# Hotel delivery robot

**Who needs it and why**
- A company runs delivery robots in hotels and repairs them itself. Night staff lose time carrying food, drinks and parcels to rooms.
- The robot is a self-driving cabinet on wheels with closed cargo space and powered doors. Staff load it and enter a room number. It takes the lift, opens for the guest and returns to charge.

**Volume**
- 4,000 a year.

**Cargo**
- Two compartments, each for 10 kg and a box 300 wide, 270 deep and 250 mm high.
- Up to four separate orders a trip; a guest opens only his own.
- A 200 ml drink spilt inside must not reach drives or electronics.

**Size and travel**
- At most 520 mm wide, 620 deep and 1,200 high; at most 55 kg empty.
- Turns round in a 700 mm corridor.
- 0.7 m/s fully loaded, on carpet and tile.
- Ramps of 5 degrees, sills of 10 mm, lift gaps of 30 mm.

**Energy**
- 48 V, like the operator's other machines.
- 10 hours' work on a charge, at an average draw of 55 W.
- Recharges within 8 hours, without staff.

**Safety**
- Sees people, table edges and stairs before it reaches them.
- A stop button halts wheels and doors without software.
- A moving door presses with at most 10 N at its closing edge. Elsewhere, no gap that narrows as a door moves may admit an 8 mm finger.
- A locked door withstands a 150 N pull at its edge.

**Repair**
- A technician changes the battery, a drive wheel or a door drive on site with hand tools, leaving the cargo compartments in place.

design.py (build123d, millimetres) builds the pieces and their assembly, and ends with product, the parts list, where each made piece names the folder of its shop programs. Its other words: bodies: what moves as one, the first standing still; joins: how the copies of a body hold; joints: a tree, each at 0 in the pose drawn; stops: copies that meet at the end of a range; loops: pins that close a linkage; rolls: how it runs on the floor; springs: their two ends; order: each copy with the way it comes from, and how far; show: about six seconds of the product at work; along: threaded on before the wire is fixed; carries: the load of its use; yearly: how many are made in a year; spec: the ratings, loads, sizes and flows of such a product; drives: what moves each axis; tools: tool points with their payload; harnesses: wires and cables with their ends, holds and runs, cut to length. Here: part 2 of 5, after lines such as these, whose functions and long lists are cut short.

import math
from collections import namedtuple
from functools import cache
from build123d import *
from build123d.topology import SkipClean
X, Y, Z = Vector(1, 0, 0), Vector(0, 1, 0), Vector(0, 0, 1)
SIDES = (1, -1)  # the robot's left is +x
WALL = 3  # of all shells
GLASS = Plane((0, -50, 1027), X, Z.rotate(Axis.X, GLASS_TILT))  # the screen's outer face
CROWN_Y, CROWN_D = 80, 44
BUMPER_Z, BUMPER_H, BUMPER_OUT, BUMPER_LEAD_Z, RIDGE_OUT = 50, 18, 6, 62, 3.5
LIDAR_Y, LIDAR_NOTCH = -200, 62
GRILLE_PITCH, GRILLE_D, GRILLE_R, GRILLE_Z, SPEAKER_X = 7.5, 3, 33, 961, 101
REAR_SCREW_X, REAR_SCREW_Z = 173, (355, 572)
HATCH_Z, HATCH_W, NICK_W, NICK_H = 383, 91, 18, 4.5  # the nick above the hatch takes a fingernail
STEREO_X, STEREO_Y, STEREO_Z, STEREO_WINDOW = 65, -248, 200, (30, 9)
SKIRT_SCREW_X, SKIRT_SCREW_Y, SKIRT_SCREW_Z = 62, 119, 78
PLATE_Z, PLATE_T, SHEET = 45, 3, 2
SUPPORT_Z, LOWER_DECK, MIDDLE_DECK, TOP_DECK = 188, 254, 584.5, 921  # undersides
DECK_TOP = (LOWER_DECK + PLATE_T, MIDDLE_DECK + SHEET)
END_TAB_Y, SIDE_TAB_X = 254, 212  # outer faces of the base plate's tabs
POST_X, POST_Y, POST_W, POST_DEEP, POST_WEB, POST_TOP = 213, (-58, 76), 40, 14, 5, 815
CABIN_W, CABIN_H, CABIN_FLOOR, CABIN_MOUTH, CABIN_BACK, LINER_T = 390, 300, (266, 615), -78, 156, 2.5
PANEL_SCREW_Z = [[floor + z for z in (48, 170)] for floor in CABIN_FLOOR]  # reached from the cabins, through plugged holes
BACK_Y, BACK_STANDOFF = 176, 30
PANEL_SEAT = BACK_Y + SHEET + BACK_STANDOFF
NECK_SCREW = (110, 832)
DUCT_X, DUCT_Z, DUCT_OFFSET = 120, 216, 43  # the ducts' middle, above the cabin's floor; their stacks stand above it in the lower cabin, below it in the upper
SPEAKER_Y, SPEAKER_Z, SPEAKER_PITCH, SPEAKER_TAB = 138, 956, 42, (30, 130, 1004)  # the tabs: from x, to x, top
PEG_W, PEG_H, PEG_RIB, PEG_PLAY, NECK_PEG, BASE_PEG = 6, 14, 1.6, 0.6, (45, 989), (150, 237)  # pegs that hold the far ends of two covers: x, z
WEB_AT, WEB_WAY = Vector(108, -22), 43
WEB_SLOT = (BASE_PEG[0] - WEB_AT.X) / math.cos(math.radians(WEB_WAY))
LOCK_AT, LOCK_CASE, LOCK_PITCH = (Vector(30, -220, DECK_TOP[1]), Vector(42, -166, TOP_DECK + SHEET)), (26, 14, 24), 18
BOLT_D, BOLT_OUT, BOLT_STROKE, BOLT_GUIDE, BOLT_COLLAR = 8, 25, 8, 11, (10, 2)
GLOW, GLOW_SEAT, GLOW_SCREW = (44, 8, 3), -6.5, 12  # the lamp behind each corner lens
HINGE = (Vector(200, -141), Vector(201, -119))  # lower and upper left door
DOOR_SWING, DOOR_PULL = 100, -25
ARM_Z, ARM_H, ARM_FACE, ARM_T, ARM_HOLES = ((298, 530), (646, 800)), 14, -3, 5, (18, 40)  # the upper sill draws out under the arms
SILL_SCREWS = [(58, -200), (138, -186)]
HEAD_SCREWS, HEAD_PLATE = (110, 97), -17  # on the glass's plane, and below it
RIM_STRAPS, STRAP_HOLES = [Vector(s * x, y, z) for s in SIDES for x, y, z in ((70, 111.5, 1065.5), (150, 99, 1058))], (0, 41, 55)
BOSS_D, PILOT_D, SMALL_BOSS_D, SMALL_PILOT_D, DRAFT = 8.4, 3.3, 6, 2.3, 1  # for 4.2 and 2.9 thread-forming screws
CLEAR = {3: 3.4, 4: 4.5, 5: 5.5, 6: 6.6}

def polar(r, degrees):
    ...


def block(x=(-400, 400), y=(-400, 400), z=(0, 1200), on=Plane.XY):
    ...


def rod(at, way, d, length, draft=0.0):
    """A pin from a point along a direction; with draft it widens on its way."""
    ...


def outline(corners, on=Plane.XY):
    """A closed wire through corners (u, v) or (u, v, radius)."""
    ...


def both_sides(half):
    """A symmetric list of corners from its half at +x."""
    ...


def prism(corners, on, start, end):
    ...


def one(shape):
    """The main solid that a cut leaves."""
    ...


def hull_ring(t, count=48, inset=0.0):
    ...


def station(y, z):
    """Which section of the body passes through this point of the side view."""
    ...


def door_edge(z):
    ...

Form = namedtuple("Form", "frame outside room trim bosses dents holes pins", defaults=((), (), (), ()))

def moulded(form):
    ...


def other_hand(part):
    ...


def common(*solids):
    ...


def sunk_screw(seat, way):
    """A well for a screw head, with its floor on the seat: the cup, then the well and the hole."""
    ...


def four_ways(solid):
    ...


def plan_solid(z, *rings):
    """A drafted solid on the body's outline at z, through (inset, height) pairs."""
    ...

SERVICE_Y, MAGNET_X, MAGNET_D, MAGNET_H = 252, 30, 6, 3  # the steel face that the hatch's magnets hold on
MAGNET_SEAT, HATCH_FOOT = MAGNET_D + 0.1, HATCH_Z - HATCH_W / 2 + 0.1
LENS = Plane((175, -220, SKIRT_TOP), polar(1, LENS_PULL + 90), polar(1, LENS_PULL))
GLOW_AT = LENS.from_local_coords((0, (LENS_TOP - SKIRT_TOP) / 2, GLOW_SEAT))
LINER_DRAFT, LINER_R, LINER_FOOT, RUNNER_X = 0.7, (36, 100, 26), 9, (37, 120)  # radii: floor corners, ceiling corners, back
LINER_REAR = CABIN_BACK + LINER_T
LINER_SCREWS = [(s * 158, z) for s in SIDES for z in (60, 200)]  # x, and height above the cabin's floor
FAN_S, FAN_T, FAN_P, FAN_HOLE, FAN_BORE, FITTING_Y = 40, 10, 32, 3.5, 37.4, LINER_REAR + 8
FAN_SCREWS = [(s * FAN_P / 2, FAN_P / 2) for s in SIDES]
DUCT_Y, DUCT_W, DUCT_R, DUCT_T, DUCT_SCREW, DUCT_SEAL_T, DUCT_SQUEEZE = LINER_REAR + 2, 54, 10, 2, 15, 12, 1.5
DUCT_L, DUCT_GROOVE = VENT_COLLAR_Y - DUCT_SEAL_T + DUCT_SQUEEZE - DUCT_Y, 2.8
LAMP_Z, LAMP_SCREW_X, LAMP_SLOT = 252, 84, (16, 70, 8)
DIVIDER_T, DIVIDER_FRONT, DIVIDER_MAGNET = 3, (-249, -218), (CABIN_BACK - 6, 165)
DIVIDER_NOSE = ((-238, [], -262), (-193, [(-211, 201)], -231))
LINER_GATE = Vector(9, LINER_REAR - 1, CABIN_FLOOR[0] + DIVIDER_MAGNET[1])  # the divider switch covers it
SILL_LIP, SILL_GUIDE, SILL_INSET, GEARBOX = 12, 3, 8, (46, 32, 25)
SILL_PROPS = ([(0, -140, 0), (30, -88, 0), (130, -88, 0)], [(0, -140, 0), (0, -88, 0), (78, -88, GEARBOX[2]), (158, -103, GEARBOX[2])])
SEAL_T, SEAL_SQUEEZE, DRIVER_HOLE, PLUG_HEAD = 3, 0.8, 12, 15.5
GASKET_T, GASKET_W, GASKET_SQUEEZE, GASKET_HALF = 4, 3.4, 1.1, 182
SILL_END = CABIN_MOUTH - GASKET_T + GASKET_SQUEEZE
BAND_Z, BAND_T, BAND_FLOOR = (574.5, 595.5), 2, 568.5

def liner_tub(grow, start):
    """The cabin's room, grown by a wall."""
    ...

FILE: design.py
@cache
def liner_form():
    floor, slope = CABIN_FLOOR[0], math.tan(math.radians(LINER_DRAFT))
    spot = lambda p, y: Vector(p[0], y, floor + p[1])
    bosses, dents = [], [rod(LINER_GATE - Y * 4, Y, 6, 8)]
    for seats, y, d, pilot in ((LINER_SCREWS, BACK_Y, BOSS_D, PILOT_D),
                               ([(s * DUCT_X + t * DUCT_SCREW, DUCT_Z) for s in SIDES for t in SIDES], FITTING_Y, SMALL_BOSS_D, SMALL_PILOT_D),
                               ([(s * LAMP_SCREW_X, LAMP_Z) for s in SIDES], FITTING_Y, SMALL_BOSS_D, SMALL_PILOT_D)):
        bosses += [rod(spot(p, y), -Y, d, y - CABIN_BACK - 1, DRAFT) for p in seats]
        dents += [rod(spot(p, y + 1), -Y, pilot + 0.1, y + 1.5 - LINER_REAR, -0.5) for p in seats]
    for x in (*RUNNER_X, *(-v for v in RUNNER_X)):
        ends = [Wire.make_polygon([(x + s * w, CABIN_MOUTH + run, floor + z + run * slope)
                                   for s, z in ((-1, -LINER_FOOT), (1, -LINER_FOOT), (1, -1), (-1, -1))]) for run, w in ((-10, 1.8), (100, 0.7))]
        bosses.append(Solid.make_loft(ends))
    for side in SIDES:  # a collar round two ports of air slots, and the lamp's windows
        port, both = Plane(spot((side * DUCT_X, DUCT_Z), DUCT_Y), -X, Y), (-DUCT_OFFSET, DUCT_OFFSET)
        bosses.append(one(duct_taper(0, -24, 0, both).cut(duct_taper(1, -25, -1.4, both, -0.012))).moved(port.location))
        dents += [Solid.make_loft([outline(both_sides([(18 + g, v - 2 - g), (18 + g, v + 2 + g)]), port.offset(w)) for w, g in ((0, 0.1), (-22, -0.15))], ruled=True)
                  for s in SIDES for row in range(-3, 3) for v in [s * (DUCT_OFFSET + 7 * row)]]
        dents.append(block((side * LAMP_SLOT[0], side * LAMP_SLOT[1]), (CABIN_BACK - 1, LINER_REAR + 1),
                           (floor + LAMP_Z - LAMP_SLOT[2] / 2, floor + LAMP_Z + LAMP_SLOT[2] / 2)))
    gap = DIVIDER_T / 2 + 0.25
    guides = [prism([(s * (gap + 0.5), CABIN_BACK - 45), (s * (gap + 1.7), CABIN_BACK - 45), (s * (gap + 2.2), CABIN_BACK + 1),
                     (s * gap, CABIN_BACK + 1)], Plane.XY, floor - 1, floor + CABIN_H + 1)
              .cut(liner_tub(-8, CABIN_MOUTH)) for s in SIDES]
    outside = one(liner_tub(LINER_T, CABIN_MOUTH - 12).fuse(*bosses))
    return Form(Plane((0, CABIN_MOUTH, floor), -X, Y), outside, liner_tub(0, CABIN_MOUTH - 20), block(y=(CABIN_MOUTH, 300)), guides, dents)


def driver_holes():
    """Places on the liner's inner face, with z into the cabin: under the screws that hold the head, and before those of the side panels."""
    slope = math.tan(math.radians(LINER_DRAFT))
    radius, spots = LINER_R[1], []
    for p in HEAD_FEET:  # these lie in the ceiling's round corners
        centre = Vector(math.copysign(CABIN_W / 2 - radius, p.X), p.Y, CABIN_FLOOR[0] + CABIN_H - radius)
        out = Z.rotate(Axis.Y, math.degrees(math.asin((p.X - centre.X) / radius)))
        spots.append((centre + out * math.sqrt(radius**2 - PLUG_HEAD**2 / 4), -out))
    spots += [(Vector(s * CABIN_W / 2, y, z), -X * s) for s in SIDES for y in POST_Y for z in PANEL_SCREW_Z[0]]
    return [Plane(p + way * (p.Y - CABIN_MOUTH) * slope, z_dir=way - Y * slope).location for p, way in spots]


def make_liner():
    with BuildPart() as liner:
        add(moulded(liner_form()))
        add([rod(Z * 2, -Z, DRIVER_HOLE, 8).moved(liner_form().frame.location.inverse() * p) for p in driver_holes()], mode=Mode.SUBTRACT)
    return liner.part


def duct_outline(y, grow, offsets):
    """The rounded outline round one air port or both, in the duct's own frame."""
    half, r = DUCT_W / 2 + grow, DUCT_R + grow
    return outline(both_sides([(half, min(offsets) - half, r), (half, max(offsets) + half, r)]), Plane.XY.offset(y))


def duct_taper(start, end, grow, offsets=(DUCT_OFFSET,), draft=0.012):
    return Solid.make_loft([duct_outline(start, grow, offsets), duct_outline(end, grow - draft * (end - start), offsets)], ruled=True)


@cache
def duct_form():
    """A lid for one of the liner's collars, with a stack that leads to a vent. Turned end for end it serves the other cabin."""
    both, ears = (-DUCT_OFFSET, DUCT_OFFSET), [Vector(s * DUCT_SCREW, 0, FITTING_Y - DUCT_Y) for s in SIDES]
    mouth, seats = Vector(0, DUCT_OFFSET, DUCT_L), [Vector(x, DUCT_OFFSET + y, DUCT_L) for x, y in FAN_SCREWS]
    outside = duct_taper(-3, DUCT_T, 1.5, both).fuse(duct_taper(0, DUCT_L, 0.5), *[rod(p + Z * DUCT_T, -Z, SMALL_BOSS_D + 4.6, p.Z + 1, 3) for p in ears])
    room = block(z=(-20, 0)).fuse(duct_taper(-1, DUCT_L - DUCT_T, 0.5 - DUCT_T), *[rod(p, -Z, SMALL_BOSS_D + 0.6, p.Z + 1, 3) for p in ears])
    groove = block((-1.6, 1.6), (DUCT_OFFSET + FAN_S / 2 - 3, DUCT_OFFSET + DUCT_W), (DUCT_L - DUCT_GROOVE, DUCT_L + 1))  # the fan's lead
    bed = block((-3, 3), (DUCT_OFFSET + FAN_BORE / 2 + 0.3, DUCT_OFFSET + DUCT_W), (DUCT_L - DUCT_GROOVE - 1.5, DUCT_L - 1))
    return Form(Plane.XY, one(outside), one(room), block(z=(0, DUCT_L + 1)), [bed, *[rod(p - Z * 8, Z, SMALL_BOSS_D, 7, DRAFT) for p in seats]],
                [groove, rod(mouth - Z * (DUCT_T + 1), Z, FAN_BORE, DUCT_T + 2), *[rod(p + Z, -Z, SMALL_PILOT_D + 0.1, 7.8, -0.5) for p in seats],
                 *[rod(p - Z, Z, CLEAR[3], DUCT_T + 2) for p in ears]])


def make_air_duct():
    return moulded(duct_form())


def make_duct_seal():
    """A frame of soft closed-cell foam round the fan, which the rear panel's collar presses into."""
    with BuildPart() as seal:
        with BuildSketch():
            RectangleRounded(DUCT_W, DUCT_W, DUCT_R)
            RectangleRounded(FAN_S + 0.4, FAN_S + 0.4, 3.5, mode=Mode.SUBTRACT)
        extrude(amount=DUCT_SEAL_T)
    return seal.part


@cache
def divider_form(level):
    """Its front reaches over the sill's lip. Both levels are drawn in the lower cabin."""
    (top, knees, nose), front, over = DIVIDER_NOSE[level], DIVIDER_FRONT[level], CABIN_FLOOR[0] + SILL_LIP + 1
    low, high, back = CABIN_FLOOR[0], CABIN_FLOOR[0] + CABIN_H - SILL_LIP - 0.5, CABIN_BACK - 0.3
    rise = (CABIN_BACK - CABIN_MOUTH) * math.tan(math.radians(LINER_DRAFT))
    shape = [(front, low + 0.05, 10), (CABIN_MOUTH, low + 0.05), (back, low + rise + 0.05, LINER_R[2] + 2),
             (back, high - rise, LINER_R[2] + 2), (CABIN_MOUTH, high), (top, high, 10), *[(y, low + z) for y, z in knees],
             (nose, over, 3), (front, over, 2)]
    holes = [rod((-5, -165, low + 150), X, 32, 10), rod((-5, DIVIDER_MAGNET[0], low + DIVIDER_MAGNET[1]), X, MAGNET_SEAT, 10)]
    holes += [rod((-5, y, low + z), X, 12, 10) for y in range(-40, 81, 30) for z in (225, 255)]  # air passes between the halves
    return Form(Plane((-DIVIDER_T / 2, 0, low), Y, X), block(x=(-30, DIVIDER_T / 2)), block(x=(-40, -DIVIDER_T / 2)), prism(shape, Plane.YZ, -4, 4),
                holes=holes)


def make_lower_divider():
    return moulded(divider_form(0))


def make_upper_divider():
    return moulded(divider_form(1))


@cache
def sill_form(level):
    """With the liner's floor and the gasket between them it makes a tray, whose lip runs all round and keeps a spilt drink in."""
    deck, floor, hinge = DECK_TOP[level], CABIN_FLOOR[level], HINGE[level]
    side, front = hinge.X - 30, HINGE[0].Y - 14

    def plan(z):
        g = (floor - z) * 0.02
        wing = [(side - g, SILL_END - LINER_T + g), (CABIN_W / 2 - g, SILL_END - LINER_T + g), (CABIN_W / 2 - g, SILL_END - 0.2 - g), (40, SILL_END - g)]
        return outline(both_sides([(260, -300), (260, front - g), (side - g, front - g, 10), *wing]), Plane.XY.offset(z))

    def within_lips(z, lip):
        return outline(both_sides([(260, -300), (260, front - lip), (side - lip, front - lip, 10 + lip), (side - lip, 300)]), Plane.XY.offset(z))

    outside = plan_solid(floor, (SILL_INSET - (floor + SILL_LIP + 2 - deck) * 0.02, deck - 5), (SILL_INSET, floor + SILL_LIP))
    room = plan_solid(floor, (SILL_INSET + LINER_T - (floor + 9 - deck) * 0.02, deck - 6), (SILL_INSET + LINER_T - 0.1, floor - LINER_T))
    guides = [block((s * (DIVIDER_T / 2 + 0.3), s * (DIVIDER_T / 2 + 2.1)), (-205, -120), (floor - 1, floor + SILL_GUIDE)) for s in SIDES]
    stop = block((-6, 6), (DIVIDER_FRONT[level] + 0.4, DIVIDER_FRONT[level] + 2.2), (floor - 1, floor + SILL_GUIDE))  # the divider is lifted over it
    tray = common(plan_solid(floor, (SILL_INSET + 3.5, floor), (SILL_INSET + 1.5, floor + SILL_LIP + 1)).cut(stop, *guides),
                  Solid.make_loft([within_lips(floor - 1, LINER_T), within_lips(floor + SILL_LIP + 4, LINER_T - 1)], ruled=True))
    props = [Solid.make_loft([outline(both_sides([(0.7 + g, -5 - 2 * g), (0.7 + g, 5 + 2 * g)]), Plane((x, y, z))) for z in (deck + foot, floor - 1)
                              for g in [0.01 * (z - deck)]], ruled=True)
             for x, y, foot in both_sides(SILL_PROPS[level])]
    seats = [Vector(s * x, y, deck) for x, y in SILL_SCREWS for s in SIDES]
    boss, pilot = ((SMALL_BOSS_D, SMALL_PILOT_D), (BOSS_D, PILOT_D))[level]
    return Form(Plane((0, CABIN_MOUTH, deck)), outside, room, Solid.make_loft([plan(deck), plan(floor + SILL_LIP + 4)], ruled=True),
                [rod(p, Z, boss, floor - deck - 1, 0.6) for p in seats] + props, [tray],
                [rod(p - Z, Z, pilot + 0.1, floor - deck - 0.8, -0.5) for p in seats])


def make_lower_sill():
    return moulded(sill_form(0))


def make_upper_sill():
    return moulded(sill_form(1))


def arc_outline(z, inset, at=0.0):
    """The body's outline at a height, set in, as a chain of arcs for the laser."""
    points = [Vector(p.X, p.Y, at) for p in hull_ring(station(0, z), inset=inset)]
    return Face(Wire([Edge.make_three_point_arc(points[k - 1], points[k], points[k + 1]) for k in range(0, len(points), 2)]))


def door_seal(level):
    """A strip of open-cell foam on the sill's rim. The shut doors squeeze it by a sixth, at up to 3 kPa: at most 0.2 N m on each door."""
    strip = arc_outline(CABIN_FLOOR[level] + SILL_LIP - SEAL_T / 2, WALL - SEAL_SQUEEZE).cut(arc_outline(CABIN_FLOOR[level], SILL_INSET - 0.1))
    with BuildPart() as seal:
        extrude(strip, SEAL_T, dir=Z)
        add(block((-160, 160), (-300, -150), (-1, 20)), mode=Mode.INTERSECT)
    return seal.part


def make_lower_seal():
    return door_seal(0)


def make_upper_seal():
    return door_seal(1)


def make_sill_gasket():
    """A strip of closed-cell foam on the sill's rear edge, which the liner's mouth squeezes by a quarter."""
    with BuildPart() as gasket:
        with BuildSketch():
            with Locations((0, CABIN_H / 2)):
                RectangleRounded(CABIN_W + 2 * GASKET_W, CABIN_H + 2 * GASKET_W, LINER_R[0] + GASKET_W)
                RectangleRounded(CABIN_W, CABIN_H, LINER_R[0], mode=Mode.SUBTRACT)
            Rectangle(2 * GASKET_HALF, CABIN_H, mode=Mode.INTERSECT)
        extrude(amount=GASKET_T)
    return gasket.part


@cache
def band_form():
    """The black band, and behind it the tray that hides the door drives from the lower cabin."""
    z, (low, high) = MIDDLE_DECK + 1, BAND_Z
    outside, room = (one(plan_solid(z, (1.9 + t, low + t), (1.4 + t, high + 5 + t)).fuse(plan_solid(z, (9 + t, BAND_FLOOR + t), (8.7 + t, low + 1 + t)))) for t in (0, BAND_T))
    end = door_edge(z) - 0.5
    trim = prism([(-300, 560), (end + 0.4, 560), (end - 0.3, high), (-300, high)], Plane.YZ, -300,
                 300).fuse(block((-148, 148), (-150, CABIN_MOUTH - 1), (562, 573)))
    notches = [common(plan_solid(z, (3.9, 558), (4.1, low + 3.5)), block((s * 152, s * 260), (-180, -60))) for s in SIDES]
    notches += [rod((s * LOCK_AT[0].X, LOCK_AT[0].Y, BAND_FLOOR - 1), Z, BOLT_D + 2, BAND_T + 2) for s in SIDES]
    wells = [sunk_screw((s * x, y, MIDDLE_DECK), -Z) for x, y in SILL_SCREWS for s in SIDES]
    return Form(Plane((0, end, high), X, -Z), outside, room, one(trim), [w[0] for w in wells], [c for w in wells for c in w[1]], notches)


def make_black_band():
    return moulded(band_form())


# ---------------------------------------------------------------- chassis sizes
WHEEL_D, WHEEL_W, TRACK, AXLE_Y, AXLE_D, AXLE_FLAT, AXLE_END = 165, 45, 370, -24, 16, 6.5, 86
CASTOR_X, CASTOR_Y, CASTOR_D, CASTOR_W, CASTOR_TRAIL, CASTOR_PLATE, CASTOR_T, CASTOR_PITCH = 131, 180, 65, 24, 22, 60, 2.5, 46
FRONT_CASTOR, CASTOR_SWEEP, CASTOR_SWAY = Vector(CASTOR_X, -174), 55, 9  # the room that it swivels in, and how far the rocker carries that aft
CASTOR_GAP = 5  # between that room and the base plate's sides
CASTOR_H = WHEEL_D / 2 + AXLE_FLAT  # also the rocker's underside
# The pivot lies nearer the drive wheel than the castor. With 20 kg aboard each tyre bears 158 N and each front castor 95 N, so a 10 mm sill
# takes a grip of 0.44, and a 15 mm step 0.57.
PIVOT_Y, PIVOT_Z, PIVOT_D, BUSH_D, TUBE_D, TUBE_X = -85, 112, 12, 14, 20, (75.5, 153)
ROCK = (-6, 8.5)  # the wheel sinks into the foot of a 7 degree ramp, and rises over a 15 mm ridge
ROCKER_X, ROCKER_TAIL, ROCKER_TOP = (91, 150), AXLE_Y + 52, 130
CLAMP_X, CLAMP_SIZE, CLAMP_PITCH = sum(ROCKER_X) / 2, (44, 50, 20), (24, 30)
CLAMP_GAP = 0.3  # under the rocker, so that the screws squeeze the axle
WALL_X, WALL_Y, FLANGE = 74, (-185, 215), 22
WALL_IN, WALL_SCREW_X, WALL_SCREW_Y = WALL_X - PLATE_T, WALL_X - 13, (-70, 140, 200)
DAMPER_X, DAMPER_LOW, DAMPER_HIGH, EYE_W, SLEEVE = 109, (AXLE_Y + 35, 110), (AXLE_Y + 118, 168), 10, (16, 22)
DAMPER_L = math.dist(DAMPER_LOW, DAMPER_HIGH)
SPRING_D, SPRING_WIRE, SPRING_COILS, SPRING_FREE, SPRING_SEAT = 24, 2, 6, 75, 19  # 2.5 N/mm: 29 N as fitted, 14 N at full droop
BRACKET_T, PIVOT_HOLE, PRESS = 4, PIVOT_D + 0.02, 0.02
BATTERY, BATTERY_Y, TRAY_T, TRAY_EAR, PAD_T, PAD_SQUEEZE = (100, 250, 75), 58, 1.5, 40, 6, 2
TRAY_HALF, TRAY_SCREW_Y = [size / 2 + 0.5 + TRAY_T for size in BATTERY[:2]], (BATTERY_Y - 55, BATTERY_Y + 55)
PLATE_TOP, SUPPORT_TOP = PLATE_Z + PLATE_T, SUPPORT_Z + SHEET
BATTERY_AT, STRAP_TOP = Pos(0, BATTERY_Y, PLATE_Z), PLATE_Z + BATTERY[2] + PAD_T - PAD_SQUEEZE
CARRIER, CARRIER_Y, CONTACT_X, CONTACT_T = (110, 42, 6), 225, 24, 0.8
WEB_L, WEB_SCREWS, WEB_TOP_SCREWS, TAIL_GATE = 210, (-70, 0, 70), (-93.5, -52, 52, 93.5), (48, 32)
WEBS = [Plane((s * WEB_AT.X, WEB_AT.Y, SUPPORT_TOP), polar(1, s * WEB_WAY), Z) for s in SIDES] + [Plane((0, 220, SUPPORT_TOP), -X, Z)]
LIDAR_MOUNT, LIDAR_PITCH, SHIELD_T, SHIELD_Y, SHIELD_SCREW = (64, 84, 5), 50, 1.5, LIDAR_Y + 33, (40, -136)
STEREO_SIZE, STEREO_BEND, STEREO_DOWN = (44, 14, 18), -218, 10
STEREO = [Plane(Vector(s * STEREO_X, STEREO_BEND, SUPPORT_TOP) + Vector(0, -1, -1).normalized() * STEREO_DOWN, X * s, (0, -1, 1)) for s in SIDES]
# A steel stay backs each corner of the skirts, from the base plate's end tab to its side tab, and carries a cliff sensor.
SIDE_TAB_W, STAY_Z, STAY_LUG_Z, STAY_SCREW_X = 22, (64, 82), (53, 71), (50, 66)
STAY_PATH = [(42, PLATE_T - END_TAB_Y), (129, PLATE_T - END_TAB_Y), (163, -231.5), (191.5, -198), (SIDE_TAB_X - PLATE_T, -152), (SIDE_TAB_X - PLATE_T, -111)]
STAY_WAY = (Vector(STAY_PATH[2]) - Vector(STAY_PATH[1])).normalized()
# Each sensor looks down through a corner lens, at the floor 245 beyond the castor and outside the tyre's track. The robot stops within 180.
CLIFF, CLIFF_DIP, CLIFF_SETBACK, CLIFF_PITCH = (20, 20, 9), 30, 14, 11
CLIFF_KNEE = Plane(Vector(STAY_PATH[1]) + STAY_WAY * 14 + Z * 99, Z.cross(STAY_WAY), STAY_WAY)
CLIFF_AT = Plane(CLIFF_KNEE.from_local_coords(polar(CLIFF_SETBACK, CLIFF_DIP)), STAY_WAY, Z.rotate(Axis((0, 0, 0), STAY_WAY), CLIFF_DIP))
COMPUTER, COMPUTER_AT = (110, 90, 36), Plane((97, BACK_Y + SHEET, 336), -X, Y).location
HEAD_COMPUTER, HEAD_COMPUTER_AT = (150, 80, 24), Vector(0, -10, TOP_DECK + SHEET)
IMU_AT = Vector(0, 0, SUPPORT_TOP)
GROMMETS, GROMMET = [Vector(x, y, SUPPORT_TOP) for x, y in ((42, 25), (-42, 25), (-35, 188))], (40, 32, 47, 2.2)  # hole, bore, flange and its thickness
BOARD_T, BOARD_LIFT, BOARD_EDGE, BOARD_CORNER, BOARD_PROP = 1.6, 8, 5, 3, 11
BASE_BOARD, WHEEL_BOARD, DOOR_BOARD = (200, 100), (66, 124), (140, 100)
BASE_BOARD_AT = Plane((-102, BACK_Y + SHEET + BOARD_LIFT, 393), Z, Y)
WHEEL_BOARD_AT = [Plane((s * 35, -161, PLATE_TOP + BOARD_LIFT), X, Z) for s in SIDES]
DOOR_BOARD_AT = Plane((82, BACK_Y + SHEET + BOARD_LIFT, 684), -X, Y)
# The bearer spans the middle deck between the front posts. A hat-shaped keel hangs from it and from the back frame, and carries the overhang.
BEARER_Y, BEARER_L, BEARER_SCREW_X, BEARER_GATE = -36, 390, (35, 110, 187), (50, 11)
KEEL_Y, KEEL_HALF, KEEL_DEEP, KEEL_SCREW_Y = (-207, 166), (20, 28), 12, (-199, -120, 50, 158)
HAT_X, HAT_KNEE, HAT_SCREW_Z = 160, 828, 803
HEAD_LEG_X, HEAD_FOOT_Y, HEAD_KNEE = 130, (-60, 30), GLASS.from_local_coords((0, 112, HEAD_PLATE))
HEAD_LAMP_Y, HEAD_LAMP_Z, TOP_DECK_FRONT, HANGER_SET = 104, 1045, -177, 2
CAMERA_DIP, CAMERA_KNEE, CAMERA_SCREW = 20, Vector(0, -152, TOP_DECK), 16  # the head camera sees the floor from a metre ahead
HEAD_CAMERA_AT = Plane(CAMERA_KNEE + Z.rotate(Axis.X, CAMERA_DIP) * 23, X, -Y.rotate(Axis.X, CAMERA_DIP))
HEAD_FEET = [Vector(s * (HEAD_LEG_X + 11), y) for s in SIDES for y in (HEAD_FOOT_Y[0] + 12, HEAD_FOOT_Y[1] - 12)]
SWITCH_AT, SOCKET_AT, SOCKET_D = Vector(-14, SERVICE_Y, HATCH_Z), Vector(18, SERVICE_Y, HATCH_Z), 12  # GX12
SERVICE_TOP, BRACE_W, BRACE_SET = HATCH_Z + 50, 28, 1  # a brace from the panel's top takes a push on hatch or plug to the back frame
BRACE_SCREW = Vector(4, BACK_Y + 2 * SHEET, SERVICE_TOP + 19)

# Door drives: the lever on each door shaft and the crank on its motor have one throw, so the link between them keeps them parallel.
DOORS = [(level, side) for level in (0, 1) for side in SIDES]
SHAFT_D, SHAFT_FLAT, BEARING = 8, 3, (16, 5, 18, 1)  # F688: outside, width, flange, its thickness
THROW, LEVER_WAY, LEVER_T, LEVER_Z, LINK_T, LINK_L, LINK_WAY, PIN_D = 12, (174, 28), 5, 579.3, 2, (47, 120), (140, 168), 4
LINK_W, LINK_BOW, LINK_RAMP = 5.5, 2.5, 20  # the long link bows round the lower door's crank
FLAT_WAY = sum(LEVER_WAY) / 2  # so that one lever, turned over, serves both levels
LEVER_STEP = (11.2, 0.5)  # on both faces: only this can meet a bearing, and only its inner ring
CRANK_T, CRANK_HUB_T, MAGNET_SUNK, MOTOR_SHAFT_D, MOTOR_FLAT = 3.5, 7, 0.8, 6, 2.5
CRANK_TOP = CRANK_T - LEVER_T / 2
MOTOR_AT = [h + polar(length, way) for h, length, way in zip(HINGE, LINK_L, LINK_WAY)]
# All screws and plugs of the motors and sensors lie ahead of the liners.
MOTOR_WAY, MOTOR_SCREWS = (LEVER_WAY[0] + DOOR_SWING / 2, 235), [(x, y) for x in (-25, 8) for y in (-9, 9)]
COUNTERSINK = 6  # 90 degrees, for a DIN 965 M3 head
SENSE_R, SENSOR, SENSOR_WAY, SENSOR_SCREW = 28, (28, 10, 6.5), ((MOTOR_WAY[0], MOTOR_WAY[0]), (280, MOTOR_WAY[1])), 16
EAR_Z, EAR_R, HANGER_X, BEARING_SEAT = 822, 11, 150, BEARING[0] + 0.03
BEARING_Z = ((DECK_TOP[0], MIDDLE_DECK), (DECK_TOP[1], EAR_Z))  # the faces that the bearings' flanges lie on
LEVER_FACES = [LEVER_Z - s * (LEVER_T / 2 + LEVER_STEP[1]) for s in SIDES]
SHAFT_Z = ((LOWER_DECK - 3.5, DECK_TOP[1] + 2), (LEVER_FACES[0] + LEVER_STEP[1], EAR_Z + 5))
CLIP_T = 0.7
# Each shaft is located at its lower bearing, by two clips or by a clip and its lever, and slides in its upper bearing.
CLIP_Z = [(DECK_TOP[0] + BEARING[3], DECK_TOP[0] + BEARING[3] - BEARING[1] - CLIP_T), (DECK_TOP[1] + BEARING[3],)]
CLIPS = [(1, 2), (3, 4), (5,), (6,)]
FLAT_Z = [[(z - ARM_H / 2 - 2, z + ARM_H / 2 + 2) for z in ARM_Z[level]] + [seat]
          for level, seat in enumerate(((LEVER_FACES[0], LEVER_FACES[0] + ARM_H + 4), (LEVER_FACES[0] - 1, LEVER_FACES[1])))]


def at(point, way=Z, x=None):
    return (Plane(Vector(point), z_dir=way) if x is None else Plane(Vector(point), x, way)).location


def hand(side, v):
    return Vector(side * v.X, v.Y, v.Z)


def on_side(side, point, z, degrees, up=1):
    """A place of the left side, or its mirror image on the right, with x along a bearing."""
    return at(hand(side, point) + Z * z, Z * up, hand(side, polar(1, degrees)))


def square(centre, dx, dy=None):
    return [Vector(centre) + Vector(s * dx / 2, t * (dx if dy is None else dy) / 2) for s in SIDES for t in SIDES]


def board_holes(size):
    props = [Vector(BOARD_PROP, s * (size[1] / 2 - BOARD_EDGE)) for s in SIDES if size == BASE_BOARD]
    return square((0, 0), size[0] - 2 * BOARD_EDGE, size[1] - 2 * BOARD_EDGE) + props


MOTORS = [on_side(s, MOTOR_AT[k], DECK_TOP[1], MOTOR_WAY[k] + 180, -1) for k, s in DOORS]
CRANKS = [on_side(s, MOTOR_AT[k], LEVER_Z, LEVER_WAY[k]) for k, s in DOORS]
LEVERS = [on_side(s, HINGE[k], LEVER_Z, LEVER_WAY[k], s * (2 * k - 1)) for k, s in DOORS]
ARMS = [[on_side(s, HINGE[k], z, DOOR_PULL, s) for z in ARM_Z[k]] for k, s in DOORS]
SENSORS = [on_side(s, MOTOR_AT[k] + polar(SENSE_R, LEVER_WAY[k] + turn), DECK_TOP[1], way)
           for k, s in DOORS for turn, way in zip((0, DOOR_SWING), SENSOR_WAY[k])]
HANGERS = [on_side(s, HINGE[1], EAR_Z, 0) for s in SIDES]
LOCKS = [Pos(hand(s, LOCK_AT[k])) for k, s in DOORS]
DUCTS = [at((s * DUCT_X, DUCT_Y, CABIN_FLOOR[k] + DUCT_Z), Y, -X * SIDES[k]) for k, s in DOORS]
DUCT_MOUTHS = [duct * Pos(0, DUCT_OFFSET, DUCT_L) for duct in DUCTS]
FAN_SEATS = DUCT_MOUTHS[::2]
FANS = [seat * Pos(0, 0, FAN_T) * Rot(180, 0, 0) for seat in FAN_SEATS]
CORNERS = [(turn, s) for turn in (0, 180) for s in SIDES]
GLOWS = [Rot(0, 0, turn) * at(hand(s, GLOW_AT), hand(s, LENS.z_dir), hand(s, LENS.x_dir) * s) for turn, s in CORNERS]
CLIFFS = [Rot(0, 0, turn) * at(hand(s, CLIFF_AT.origin), hand(s, CLIFF_AT.z_dir), hand(s, CLIFF_AT.x_dir) * s) for turn, s in CORNERS]
# Crank and lever have D bores, and their set screws press the shafts' flats on to these from behind.
LEVER_SET, ARM_SET = -polar(1, FLAT_WAY - LEVER_WAY[1]), polar(1, FLAT_WAY - DOOR_PULL)

# ---------------------------------------------------------------- screws
FIX = {}  # each set of screws: their kind and their places, with z toward the head
PLACES = {}  # each piece: the places of its copies
NUTS = {}  # each copy of a sheet: the name, thread and place of its clinch nuts
CLINCH = {3: (4.2, 6.3, 1.5), 4: (5.4, 7.9, 2), 5: (6.4, 8.7, 2), 6: (8.7, 11, 4)}  # hole, body, height


def fix(name, kind, places, grip=0, *sheets):
    """A set of screws. Sheet that is thinner than their thread takes clinch nuts, a grip behind the heads; several sheets share them evenly."""
    first = len(PLACES.setdefault(kind, []))
    PLACES[kind] += places
    FIX[name] = (kind, places, [f"{kind}-{first + k + 1}" for k in range(len(places))])
    d = round(size_of(kind)[0])
    for k, place in enumerate(places if sheets else []):
        nuts = PLACES.setdefault(f"Clinch nut M{d}", [])
        nuts.append(place * at((0, 0, -grip), -Z))
        NUTS.setdefault(sheets[k * len(sheets) // len(places)], []).append((f"Clinch nut M{d}-{len(nuts)}", d, nuts[-1]))


def size_of(kind):
    return [float(v) for v in kind.split()[-1].lstrip("M").split("x")]


def screw_holes(*names, tapped=False, home=Location()):
    """The clearance or tapped holes for sets of screws, seen from a piece's own place."""
    holes = []
    for name in names:
        (d, length), places = size_of(FIX[name][0]), FIX[name][1]
        holes += [rod((0, 0, 0.5), -Z, d if tapped else CLEAR[round(d)], length + 2).moved(home.inverse() * p) for p in places]
    return holes


def nut_holes(sheet, home=Location()):
    return [rod((0, 0, 0.5), -Z, CLINCH[d][0], 5).moved(home.inverse() * place) for _, d, place in NUTS[sheet]]


def named(piece, *numbers):
    return [f"{piece}-{k}" for k in numbers or range(1, len(PLACES[piece]) + 1)]


CHASSIS_WALLS = ["Left chassis wall-1", "Right chassis wall-1"]
PORTS = [(s * (POST_W / 2 - 5), 9) for s in SIDES]  # screw ports in the posts' section
POST_PORTS = [(POST_X - v, y + u) for y in POST_Y for u, v in PORTS]
WEB_FACE = POST_X - POST_WEB
fix("walls", "Screw M5x8", [at((s * WALL_SCREW_X, y, PLATE_TOP + PLATE_T)) for s in SIDES for y in WALL_SCREW_Y], 2 * PLATE_T, "Base plate-1")
fix("strap", "Screw M5x10", [at((s * WALL_SCREW_X, BATTERY_Y, PLATE_TOP + PLATE_T + SHEET)) for s in SIDES], 2 * PLATE_T + SHEET, "Base plate-1")
fix("tray", "Screw M5x10", [at((s * WALL_SCREW_X, y, PLATE_Z - TRAY_T), -Z) for s in SIDES for y in TRAY_SCREW_Y], 2 * PLATE_T + TRAY_T,
    *CHASSIS_WALLS)
fix("carrier", "Screw M4x12", [at((s * 46, CARRIER_Y + 8, PLATE_Z - CARRIER[2]), -Z) for s in SIDES], CARRIER[2] + PLATE_T, "Base plate-1")
fix("contacts", "Screw M3x8", [at((s * CONTACT_X + dx, CARRIER_Y - 13, PLATE_Z - CARRIER[2] - CONTACT_T), -Z) for s in SIDES for dx in (-7, 7)])
fix("castor brackets", "Screw M5x10", [at((s * WALL_IN, CASTOR_Y + dy, z), -X * s) for s in SIDES for dy in (-20, 20) for z in (112, 146)],
    PLATE_T + BRACKET_T, *named("Castor bracket", 1, 2))
fix("rear castors", "Screw M6x12", [at(p, -Z) for s in SIDES for p in square((s * CASTOR_X, CASTOR_Y, CASTOR_H - CASTOR_T), CASTOR_PITCH)],
    CASTOR_T + BRACKET_T, *named("Castor bracket", 1, 2))
for s, rocker in zip(SIDES, ("Left rocker-1", "Right rocker-1")):
    fix(("front castor", s), "Screw M6x12", [at(p, -Z) for p in square(hand(s, FRONT_CASTOR) + Z * (CASTOR_H - CASTOR_T), CASTOR_PITCH)],
        CASTOR_T + PLATE_T, rocker)
    fix(("axle clamp", s), "Cap screw M6x30", [at(p, -Z) for p in square((s * CLAMP_X, AXLE_Y, CASTOR_H - CLAMP_GAP - CLAMP_SIZE[2]), *CLAMP_PITCH)],
        CLAMP_SIZE[2] + CLAMP_GAP + PLATE_T, rocker)
    fix(("damper foot", s), "Cap screw M6x55", [at((s * (ROCKER_X[0] - SLEEVE[1]), *DAMPER_LOW), -X * s)])
    fix(("damper head", s), "Cap screw M6x55", [at((s * (DAMPER_X + EYE_W / 2), *DAMPER_HIGH), X * s)])
fix("support", "Screw M4x8", [at((s * (WALL_X + 11), y, SUPPORT_TOP)) for s in SIDES for y in (-170, -95, 50, 202)], SHEET + PLATE_T, *CHASSIS_WALLS)
fix("web feet", "Screw M4x6", [w.location * Pos(x, -13, SHEET) for w in WEBS for x in WEB_SCREWS], 2 * SHEET, "Support plate-1")
fix("web tops", "Screw M4x8", [w.location * Pos(x, 13, DECK_TOP[0] - SUPPORT_TOP) for w in WEBS for x in WEB_TOP_SCREWS], PLATE_T + SHEET,
    *named("Pedestal web", 1, 2, 3))
fix("lidar mount", "Screw M4x10", [at((s * 22, LIDAR_Y + 43, SUPPORT_TOP + LIDAR_MOUNT[2])) for s in SIDES], LIDAR_MOUNT[2] + SHEET,
    "Support plate-1")
fix("lidar", "Screw M3x8", [at(p) for p in square((0, LIDAR_Y, SUPPORT_TOP + LIDAR_MOUNT[2] + 4), LIDAR_PITCH)])
fix("shield", "Screw M4x6", [at((s * SHIELD_SCREW[0], SHIELD_SCREW[1], SUPPORT_TOP + SHIELD_T)) for s in SIDES], SHIELD_T + SHEET, "Support plate-1")
fix("stereo", "Screw M3x6", [p.location * at((x, 0, -SHEET), -Z) for p in STEREO for x in (-CAMERA_SCREW, CAMERA_SCREW)])
for n, (turn, s) in enumerate(CORNERS, 1):
    lugs = [*[(Vector(x, -END_TAB_Y), -Y) for x in STAY_SCREW_X], (Vector(SIDE_TAB_X, -SKIRT_SCREW_Y), X)]
    fix(("stay", n), "Screw M4x6", [Rot(0, 0, turn) * at(hand(s, p) + Z * (sum(STAY_LUG_Z) / 2), hand(s, way)) for p, way in lugs])
    fix(("cliff", n), "Screw M3x8", [CLIFFS[n - 1] * at((t * CLIFF_PITCH / 2, 0, -PLATE_T), -Z) for t in SIDES])

fix("computer", "Screw M4x6", [COMPUTER_AT * Pos(p) for p in square(Z * SHEET, 56, COMPUTER[1] + 12)], 2 * SHEET, "Back frame-1")
fix("imu", "Screw M3x8", [at(IMU_AT + Vector(0, s * 16, 3)) for s in SIDES], 3 + SHEET, "Support plate-1")
for name, planes, size, *sheet in (("base board", [BASE_BOARD_AT], BASE_BOARD, "Back frame-1"), ("wheel boards", WHEEL_BOARD_AT, WHEEL_BOARD),
                                   ("door board", [DOOR_BOARD_AT], DOOR_BOARD, "Back frame-1")):
    fix((name, "standoffs"), "Standoff M3x8", [p.location * Pos(h.X, h.Y, -BOARD_LIFT) for p in planes for h in board_holes(size)], SHEET, *sheet)
    fix(name, "Screw M3x6", [p.location * Pos(h.X, h.Y, BOARD_T) for p in planes for h in board_holes(size)])
fix("posts", "Screw M5x16", [at((s * x, y, LOWER_DECK), -Z) for s in SIDES for x, y in POST_PORTS])
fix("middle deck", "Screw M5x8", [at((s * (WEB_FACE - SHEET), y, MIDDLE_DECK + 42), -X * s) for s in SIDES for y in POST_Y])
fix("top deck", "Screw M5x8", [at((s * (WEB_FACE - SHEET), y, HAT_SCREW_Z), -X * s) for s in SIDES for y in POST_Y])
fix("motors", "Countersunk screw M3x6", [m * Pos(x, y, SHEET) for m in MOTORS for x, y in MOTOR_SCREWS])  # the cranks' magnets pass under them
fix("sensors", "Screw M3x10", [p * Pos(SENSOR_SCREW, 0, SENSOR[2]) for p in SENSORS], SENSOR[2] + SHEET, "Middle deck-1")
fix("bearer", "Screw M4x6", [at((s * x, BEARER_Y - 13, MIDDLE_DECK), -Z) for s in SIDES for x in BEARER_SCREW_X[1:]], 2 * SHEET, "Liner bearer-1")
fix("keel hanger", "Screw M4x8", [at((s * BEARER_SCREW_X[0], BEARER_Y - 13, MIDDLE_DECK - SHEET), -Z) for s in SIDES], 3 * SHEET, "Liner bearer-1")
fix("keel", "Screw M4x6", [at((s * BEARER_SCREW_X[0], y, MIDDLE_DECK - SHEET), -Z) for s in SIDES for y in KEEL_SCREW_Y], 2 * SHEET, "Middle deck-1")
fix("hangers", "Screw M4x6", [at((s * (HANGER_X - dx), HINGE[1].Y, TOP_DECK + SHEET)) for s in SIDES for dx in (14, 30)])
for door, (level, s) in enumerate(DOORS):
    fix(("arms", door), "Set screw M4x6", [a * at(ARM_SET * (SHAFT_FLAT + 6), ARM_SET) for a in ARMS[door]])
    fix(("lever", door), "Set screw M3x4", [LEVERS[door] * at(LEVER_SET * (SHAFT_D / 2 + 4), LEVER_SET)])
    fix(("crank", door), "Set screw M3x4", [CRANKS[door] * at((-MOTOR_SHAFT_D / 2 - 4, 0, (CRANK_HUB_T - LEVER_T) / 2), -X)])
    for name, centre in (("lever pin", HINGE[level]), ("crank pin", MOTOR_AT[level])):
        fix((name, door), "Shoulder screw M3x4", [at(hand(s, centre + polar(THROW, LEVER_WAY[level])) + Z * (LEVER_Z - LEVER_T / 2), -Z)])
    fix(("leaf", door), "Tapping screw 4.2x13", [a * at((ARM_FACE - ARM_T, -q, 0), -X) for a in ARMS[door] for q in ARM_HOLES])
    fix(("lock", door), "Screw M3x6", [LOCKS[door] * at((t * LOCK_PITCH / 2, 0, -SHEET), -Z) for t in SIDES])
    fix(("panel", door), "Tapping screw 4.2x16", [at((s * WEB_FACE, y, z), -X * s) for y in POST_Y for z in PANEL_SCREW_Z[level]])
for n, place in enumerate(GLOWS, 1):
    fix(("corner lamp", n), "Tapping screw 2.9x9.5", [place * at((s * GLOW_SCREW, 0, -GLOW[2]), -Z) for s in SIDES])
fix("lower sill", "Tapping screw 2.9x9.5", [at((s * x, y, LOWER_DECK), -Z) for x, y in SILL_SCREWS for s in SIDES])
fix("upper sill", "Tapping screw 4.2x13", [at((s * x, y, MIDDLE_DECK - 2.5), -Z) for x, y in SILL_SCREWS for s in SIDES])
fix("head cover", "Tapping screw 4.2x13", [GLASS.location * at(p + Z * (HEAD_PLATE - SHEET), -Z)
                                           for p in square((0, 0), 2 * HEAD_SCREWS[0], 2 * HEAD_SCREWS[1])])
fix("rim straps", "Tapping screw 4.2x13", [at(p - Y * SHEET - Z * drop, -Y) for p in RIM_STRAPS for drop in STRAP_HOLES])
fix("head", "Screw M4x6", [at(p + Z * TOP_DECK, -Z) for p in HEAD_FEET], 2 * SHEET, "Head bracket-1")
fix("head computer", "Screw M4x6", [at(p + Z * SHEET) for p in square(HEAD_COMPUTER_AT, HEAD_COMPUTER[0] + 12, 56)], 2 * SHEET, "Top deck-1")
fix("head camera", "Screw M3x6", [HEAD_CAMERA_AT.location * at((s * CAMERA_SCREW, 0, -SHEET), -Z) for s in SIDES])
fix("crown camera", "Screw M3x6", [at((s * 13, CROWN_Y, HEAD_KNEE.Z)) for s in SIDES])
fix("head lamp", "Screw M3x8", [at((s * 92, HEAD_LAMP_Y + 3, HEAD_LAMP_Z), Y) for s in SIDES], 3 + SHEET, "Head bracket-1")
fix("speakers", "Screw M3x6", [at((s * SPEAKER_X + p.X, SPEAKER_Y + 1.5, SPEAKER_Z + p.Y), Y) for s in SIDES for p in square((0, 0), SPEAKER_PITCH)],
    1.5 + SHEET, "Top deck-1")
for level, floor in enumerate(CABIN_FLOOR):
    fix(("fan", level), "Tapping screw 2.9x16", [FAN_SEATS[level] * Pos(x, y, FAN_T) for x, y in FAN_SCREWS])
    fix(("ducts", level), "Tapping screw 2.9x9.5", [duct * Pos(s * DUCT_SCREW, 0, FITTING_Y - DUCT_Y + DUCT_T) for duct in DUCTS[2 * level:][:2] for s in SIDES])
    fix(("lamp", level), "Tapping screw 2.9x9.5", [at((s * LAMP_SCREW_X, FITTING_Y + 3, floor + LAMP_Z), Y) for s in SIDES])
fix("liners", "Tapping screw 4.2x13", [at((x, BACK_Y + SHEET, floor + z), Y) for floor in CABIN_FLOOR for x, z in LINER_SCREWS])
fix("back foot", "Screw M4x8", [at((s * x, BACK_Y + 14, DECK_TOP[0] + SHEET)) for s in SIDES for x in (60, 135)], SHEET + PLATE_T, "Lower deck-1")
fix("back frame", "Screw M4x6", [at((s * 105, BACK_Y + SHEET, MIDDLE_DECK + 13), Y) for s in SIDES], 2 * SHEET, "Middle deck-1")
fix("service", "Screw M3x5", [at((s * 36, SERVICE_Y - 15, DECK_TOP[0] + SHEET)) for s in SIDES])  # flush below, where the rear web slides out
fix("service brace", "Screw M4x6", [at(BRACE_SCREW, Y)], 2 * SHEET, "Back frame-1")
REAR_SCREWS = [(s * REAR_SCREW_X, z) for z in REAR_SCREW_Z for s in SIDES]
NECK_SCREWS = [(s * NECK_SCREW[0], NECK_SCREW[1]) for s in SIDES]
fix("back standoffs", "Standoff M4x30", [at((x, BACK_Y + SHEET, z), Y) for x, z in REAR_SCREWS + NECK_SCREWS], SHEET, "Back frame-1")
fix("neck", "Screw M4x8", [at((x, PANEL_SEAT + 2.5, z), Y) for x, z in NECK_SCREWS])
fix("rear panels", "Screw M4x10", [at((x, PANEL_SEAT + 2.5 * (1 + k // 2), z), Y) for k, (x, z) in enumerate(REAR_SCREWS)])
for s in SIDES:
    fix(("end skirt", s), "Screw M4x10", [at((t * SKIRT_SCREW_X, -s * (END_TAB_Y + 5), SKIRT_SCREW_Z), -Y * s) for t in SIDES], 5 + PLATE_T,
        "Base plate-1")
    fix(("side skirt", s), "Screw M4x10", [at((s * (SIDE_TAB_X + 5), t * SKIRT_SCREW_Y, SKIRT_SCREW_Z), X * s) for t in SIDES], 5 + PLATE_T,
        "Base plate-1")

# Cable ties: the copy, a point on its face, the way out of that face, and the way the bundle runs.
TIES = {"power": ("Left chassis wall-1", Vector(WALL_IN, -70, 158), -X, Y),
        **{f"{name.lower()} wheel": (f"{name} chassis wall-1", Vector(s * WALL_IN, -108, 80), -X * s, Y) for name, s in (("Left", 1), ("Right", -1))},
        **{f"{name} tail": ("Base plate-1", Vector(s * 30, END_TAB_Y - PLATE_T, 77), -Y, X) for name, s in (("left", 1), ("right", -1))},
        "nose": ("Support plate-1", Vector(0, -128, SUPPORT_Z), -Z, Y), "belly": ("Support plate-1", Vector(-25, -50, SUPPORT_Z), -Z, Y),
        **{name: ("Support plate-1", Vector(x, y, SUPPORT_TOP), Z, Y) for name, x, y in (
            ("lidar fore", 0, -105), ("lidar aft", 40, 130), ("stereo", 15, 140), ("power aft", -18, 125), ("nose aft", -120, 150),
            ("inertial fore", 0, 60), ("inertial aft", -55, 145))},
        **{name: ("Top deck-1", Vector(x, y, TOP_DECK + SHEET), Z, Y) for name, x, y in (("head", -20, 115), ("locks aft", -105, 40), ("locks fore", -105, -80))},
        "power riser": ("Back frame-1", Vector(-22, BACK_Y + SHEET, 285), Y, Z),
        **{f"spine {k + 1}": ("Back frame-1", Vector(-20, BACK_Y + SHEET, z), Y, Z) for k, z in enumerate((450, 520, 570, 700, 828))},
        "lower cabin": ("Back frame-1", Vector(76, BACK_Y + SHEET, 572), Y, Z),
        "upper cabin": ("Back frame-1", Vector(24, BACK_Y + SHEET, 765), Y, Z),
        **{f"{hand_name} {name}": ("Middle deck-1", Vector(x + s * dx, y, DECK_TOP[1]), Z, Y) for hand_name, s in (("left", 1), ("right", -1))
           for name, x, dx, y in (("fore", 0, 9, -95), ("mid", 0, 12, 30), ("aft", 35, 20, 125))}}


def tie_slots(copy, home=Location()):
    """Two slots for each cable tie, with a bridge between them."""
    return [block((-2.5, 2.5), (s * 2.5, s * 5.5), (-4, 1), Plane(p, along, out)).moved(home.inverse())
            for on, p, out, along in TIES.values() if on == copy for s in SIDES]


# ---------------------------------------------------------------- sheet metal
def bent(path, t, on, start, end):
    """A bent strip: the path is one of its faces, and the metal lies t to the left of it. Inside radii equal t."""
    points, near, far = [Vector(*p) for p in path], [], []
    ways = [(b - a).normalized() for a, b in zip(points, points[1:])]
    for p, before, after in zip(points, ways[:1] + ways, ways + ways[-1:]):
        turn, q = before.cross(after).Z, p + Z.cross(before + after) * (t / (1 + before.dot(after)))
        radii = (0, 0) if abs(turn) < 1e-6 else (2 * t, t) if turn > 0 else (t, 2 * t)
        near.append((p.X, p.Y, radii[0]))
        far.append((q.X, q.Y, radii[1]))
    return prism(near + far[::-1], on, start, end)


def window(u, v, r, on=Plane.XY, span=(0, 1200)):
    (u0, u1), (v0, v1) = sorted(u), sorted(v)
    return prism([(u0, v0, r), (u1, v0, r), (u1, v1, r), (u0, v1, r)], on, *span)


def pair(solid):
    return [solid, solid.mirror(Plane.YZ)]


def peg_slot(x, z, length):
    half = (PEG_H + PEG_PLAY) / 2
    return window((x - length / 2, x + length / 2), (z - half, z + half), 2, Plane.XZ, (-300, 300))


def make_base_plate():
    edge, arm, tab_top = END_TAB_Y - 10, [SKIRT_SCREW_Y - s * SIDE_TAB_W / 2 for s in SIDES], SKIRT_SCREW_Z + 9
    side, wrist, bay = CASTOR_X - CASTOR_SWEEP - CASTOR_GAP, SIDE_TAB_X - 10, FRONT_CASTOR.Y + CASTOR_SWEEP + CASTOR_SWAY
    tyre = (TRACK - WHEEL_W) / 2  # the front arms wind between castor and tyre
    front = [(WALL_X + 1, -edge), (side, 20 - edge), (side, bay, 40), (tyre - 16, bay, 55), (tyre + 14, -arm[1], 10), (wrist, -arm[1]), (wrist, -arm[0]),
             (tyre + 6, -arm[0], 15), (tyre - 12, bay + SIDE_TAB_W, 15), (WALL_X + 1, bay + SIDE_TAB_W, 30)]
    rear = [(x, -y, *radius) for x, y, *radius in front[::-1]]
    with BuildPart() as plate:
        add(prism(both_sides(front + rear), Plane.XY, PLATE_Z, PLATE_TOP))
        add(four_ways(bent([(SIDE_TAB_X - 10, PLATE_Z), (SIDE_TAB_X, PLATE_Z), (SIDE_TAB_X, tab_top)], PLATE_T, Plane.XZ, *arm)))
        add(four_ways(bent([(edge, PLATE_Z), (END_TAB_Y, PLATE_Z), (END_TAB_Y, tab_top)], PLATE_T, Plane.YZ, -WALL_X - 1, WALL_X + 1))[::2])
        add(pair(window((CONTACT_X - 13, CONTACT_X + 13), (CARRIER_Y - 29, CARRIER_Y - 7), 3)), mode=Mode.SUBTRACT)
        add(window((-20, 20), (BUMPER_LEAD_Z - 5, tab_top + 10), 4, Plane.XZ, (-300, 300)), mode=Mode.SUBTRACT)  # the bumpers' plugs
        add(window(*[(-half - 0.6, half + 0.6) for half in TRAY_HALF], 3, Plane((0, BATTERY_Y, 0))), mode=Mode.SUBTRACT)  # the pack comes out downward
        add(nut_holes("Base plate-1") + screw_holes("tray", *[("stay", n) for n in range(1, 5)]), mode=Mode.SUBTRACT)
        add(screw_holes(("wheel boards", "standoffs"), tapped=True), mode=Mode.SUBTRACT)
    return plate.part


@cache
def make_left_corner_stay():
    shelf = polar(CLIFF_SETBACK + CLIFF[1] / 2, CLIFF_DIP)
    with BuildPart() as stay:
        add(bent(STAY_PATH, PLATE_T, Plane.XY, STAY_LUG_Z[0], STAY_Z[1]))
        add(block((90, 300), (-300, -138), (0, STAY_Z[0])), mode=Mode.SUBTRACT)  # the castor swivels under it
        add([block((0, 72), z=(STAY_LUG_Z[1], 200)), block(y=(-127, 0), z=(STAY_LUG_Z[1], 200))], mode=Mode.SUBTRACT)  # the skirts' nuts
        add(bent([(shelf.X, shelf.Y), (0, 0), (0, STAY_Z[1] - CLIFF_KNEE.origin.Z)], PLATE_T, CLIFF_KNEE, -CLIFF[0] / 2 - 1, CLIFF[0] / 2 + 1))
        add(screw_holes(("stay", 1), tapped=True) + screw_holes(("cliff", 1)), mode=Mode.SUBTRACT)
    return stay.part


def make_right_corner_stay():
    return other_hand(make_left_corner_stay())


@cache
def make_left_chassis_wall():
    arm = Vector(DAMPER_LOW[0] - PIVOT_Y, DAMPER_LOW[1] - PIVOT_Z)
    stops = [PIVOT_Z + arm.rotate(Axis.Z, a).Y + math.copysign(SLEEVE[0] / 2, a) for a in ROCK]
    with BuildPart() as wall:
        add(bent([(WALL_X - FLANGE + 1, PLATE_TOP), (WALL_X, PLATE_TOP), (WALL_X, SUPPORT_Z - PLATE_T), (WALL_IN + FLANGE, SUPPORT_Z - PLATE_T)],
                 PLATE_T, Plane.XZ, -WALL_Y[1], -WALL_Y[0]))
        add(window((-300, -98), (0, PLATE_TOP + 10), 3, Plane.YZ), mode=Mode.SUBTRACT)  # room for the wheel drivers
        add(window((DAMPER_LOW[0] - 13, DAMPER_LOW[0] + 11), stops, 5, Plane.YZ), mode=Mode.SUBTRACT)  # ends the rocker's travel
        add(window((-92, -36), (63, 93), 10, Plane.YZ), mode=Mode.SUBTRACT)  # the motor's leads
        add(rod((0, PIVOT_Y, PIVOT_Z), X, PIVOT_HOLE, 100), mode=Mode.SUBTRACT)
        add(screw_holes("walls", "strap", "castor brackets", ("damper head", 1)) + nut_holes("Left chassis wall-1") + tie_slots("Left chassis wall-1"), mode=Mode.SUBTRACT)
    return wall.part


def make_right_chassis_wall():
    return other_hand(make_left_chassis_wall())


ROCKER_AT = Pos(0, PIVOT_Y, PIVOT_Z)


@cache
def make_left_rocker():
    (x0, x1), half = ROCKER_X, CASTOR_PLATE / 2 + 3
    tip, nose, edge, mouth = FRONT_CASTOR.Y - half, FRONT_CASTOR.Y + half, FRONT_CASTOR.X + half, FRONT_CASTOR.Y + half + 4
    plan = [(x0 + 8, mouth), (x0 + 8, tip), (edge, tip, 8), (edge, nose, 8), (x1 - 8, nose, 2), (x1 - 8, mouth)]
    with BuildPart() as channel:
        add(bent([(x0, ROCKER_TOP), (x0, CASTOR_H), (x1, CASTOR_H), (x1, ROCKER_TOP)], PLATE_T, Plane.XZ, -ROCKER_TAIL, -mouth))
        add(bent([(x0, ROCKER_TOP), (x0, CASTOR_H), (x0 + 8, CASTOR_H)], PLATE_T, Plane.XZ, -mouth, -tip))  # the inner flange runs on beside the castor
        add(prism([(mouth, ROCKER_TOP), (tip, ROCKER_TOP), (tip, CASTOR_H + 18)], Plane.YZ, x0 - 1, x0 + 5), mode=Mode.SUBTRACT)
        add(prism(plan, Plane.XY, CASTOR_H, CASTOR_H + PLATE_T))
        add(rod((0, PIVOT_Y, PIVOT_Z), X, TUBE_D + 0.2, 200), mode=Mode.SUBTRACT)
        add(screw_holes(("damper foot", 1)) + nut_holes("Left rocker-1"), mode=Mode.SUBTRACT)
    return own(channel.part, ROCKER_AT)


def own(part, home):
    """A piece that was laid out in the robot, about its own origin."""
    with BuildPart() as piece:
        add(part.moved(home.inverse()))
    return piece.part


def make_right_rocker():
    return other_hand(make_left_rocker())


BRACKETS = [at((s * CASTOR_X, CASTOR_Y, CASTOR_H), Z, X * s) for s in SIDES]


def make_castor_bracket():
    half = CASTOR_PLATE / 2 + 3
    with BuildPart() as bracket:
        add(bent([(WALL_X, 158), (WALL_X, CASTOR_H), (CASTOR_X + half, CASTOR_H)], BRACKET_T, Plane.XZ, -CASTOR_Y - half, half - CASTOR_Y))
        fillet(bracket.edges().filter_by(Axis.Z).group_by(Axis.X)[-1], 8)
        add(nut_holes("Castor bracket-1"), mode=Mode.SUBTRACT)
    return own(bracket.part, BRACKETS[0])


def make_battery_tray():
    x, front, rear, low, top = TRAY_HALF[0], BATTERY_Y - TRAY_HALF[1], BATTERY_Y + TRAY_HALF[1], PLATE_Z - TRAY_T, PLATE_Z + 18
    with BuildPart() as tray:
        with BuildSketch(Plane.XY.offset(low)):
            with Locations((0, BATTERY_Y)):
                RectangleRounded(2 * x - 12, rear - front - 12, 3)
            with Locations(*[(0, y) for y in TRAY_SCREW_Y]):
                RectangleRounded(2 * WALL_SCREW_X + 18, TRAY_EAR, 5)
        extrude(amount=TRAY_T)
        for start, end in ((front + 12, TRAY_SCREW_Y[0] - TRAY_EAR / 2 - 4), (TRAY_SCREW_Y[1] + TRAY_EAR / 2 + 4, rear - 12)):
            add(bent([(-x, top), (-x, low), (x, low), (x, top)], TRAY_T, Plane.XZ, -end, -start))
        add(bent([(front, top), (front, low), (rear, low), (rear, top)], TRAY_T, Plane.YZ, -36, 36))
        add(screw_holes("tray"), mode=Mode.SUBTRACT)
    return tray.part


def make_battery_strap():
    x, foot, toe = BATTERY[0] / 2 + 0.5, PLATE_TOP + PLATE_T, WALL_IN - PLATE_T
    with BuildPart() as strap:
        add(bent([(-toe, foot), (-x, foot), (-x, STRAP_TOP), (x, STRAP_TOP), (x, foot), (toe, foot)], SHEET, Plane.XZ, -BATTERY_Y - 15,
                 15 - BATTERY_Y))
        add(screw_holes("strap"), mode=Mode.SUBTRACT)
    return strap.part


def make_battery_pad():
    with BuildPart() as pad:
        with BuildSketch():
            RectangleRounded(80, 28, 3)
        extrude(amount=PAD_T)
    return pad.part


def make_contact_carrier():
    with BuildPart() as carrier:
        with BuildSketch(Plane((0, CARRIER_Y, PLATE_Z))):
            RectangleRounded(*CARRIER[:2], 5)
        extrude(amount=-CARRIER[2])
        add(screw_holes("carrier") + screw_holes("contacts", tapped=True), mode=Mode.SUBTRACT)
    return carrier.part


CONTACTS = [Pos(s * CONTACT_X, CARRIER_Y, PLATE_Z - CARRIER[2] - CONTACT_T) for s in SIDES]
CONTACT_TAB = (-CARRIER[1] / 2 - 2, 22)  # a 4.8 x 0.8 tab for a push-on terminal


def make_charging_contact():
    with BuildPart() as contact:
        with BuildSketch():
            RectangleRounded(26, CARRIER[1] - 4, 2)
        extrude(amount=CONTACT_T)
        add(bent([CONTACT_TAB, (CONTACT_TAB[0], 0), (0, 0)], CONTACT_T, Plane.YZ, -2.4, 2.4))
        add(screw_holes("contacts", home=CONTACTS[0]), mode=Mode.SUBTRACT)
    return contact.part


def make_support_plate():
    knee, tab_x = STEREO_BEND + 6, (STEREO_X - 24, STEREO_X + 24)
    plan = [(34, LIDAR_Y - 32, 5), (34, knee), (100, knee, 6), (100, -72, 20), (208, 32, 15), (208, 130, 40), (186, 198, 40), (118, 245, 15)]
    with BuildPart() as plate:
        add(prism(both_sides(plan), Plane.XY, SUPPORT_Z, SUPPORT_TOP))
        add(pair(bent([(knee, SUPPORT_TOP), (STEREO_BEND, SUPPORT_TOP), (STEREO_BEND - 17, SUPPORT_TOP - 17)], SHEET, Plane.YZ, *tab_x)))
        add([rod(p + Z, -Z, GROMMET[0], 5) for p in GROMMETS] + pair(window((-10.5, -5.5), (-20, 3), 2, STEREO[0], (-4, 1))), mode=Mode.SUBTRACT)
        add(screw_holes("support", "stereo") + nut_holes("Support plate-1") + tie_slots("Support plate-1"), mode=Mode.SUBTRACT)
    return plate.part


def make_pedestal_web():
    high = LOWER_DECK - SUPPORT_TOP - SHEET
    with BuildPart() as web:
        add(bent([(-FLANGE, 0), (SHEET / 2, 0), (SHEET / 2, high), (FLANGE, high)], SHEET, Plane.YZ, -WEB_L / 2, WEB_L / 2))
        add(pair(peg_slot(WEB_SLOT, BASE_PEG[1] - SUPPORT_TOP, 16)), mode=Mode.SUBTRACT)
        add(window((-TAIL_GATE[0] / 2, TAIL_GATE[0] / 2), (high - TAIL_GATE[1], 2 * high), 10, Plane.XZ, (-30, 5)), mode=Mode.SUBTRACT)
        add(screw_holes("web feet", home=WEBS[0].location) + nut_holes("Pedestal web-1", WEBS[0].location), mode=Mode.SUBTRACT)
    return web.part


LIDAR_AT, LIDAR_DOWELS, DOWEL_D = Vector(0, LIDAR_Y, SUPPORT_TOP + LIDAR_MOUNT[2]), [(s * 20, 0) for s in SIDES], 2.5


def make_lidar_mount():
    with BuildPart() as mount:
        with BuildSketch():
            with Locations((0, 10)):
                RectangleRounded(*LIDAR_MOUNT[:2], 6)
            with Locations(*LIDAR_DOWELS):
                Circle((DOWEL_D - PRESS) / 2, mode=Mode.SUBTRACT)
        extrude(amount=-LIDAR_MOUNT[2])
        add(screw_holes("lidar mount", home=Pos(LIDAR_AT)) + screw_holes("lidar", tapped=True, home=Pos(LIDAR_AT)), mode=Mode.SUBTRACT)
    return mount.part
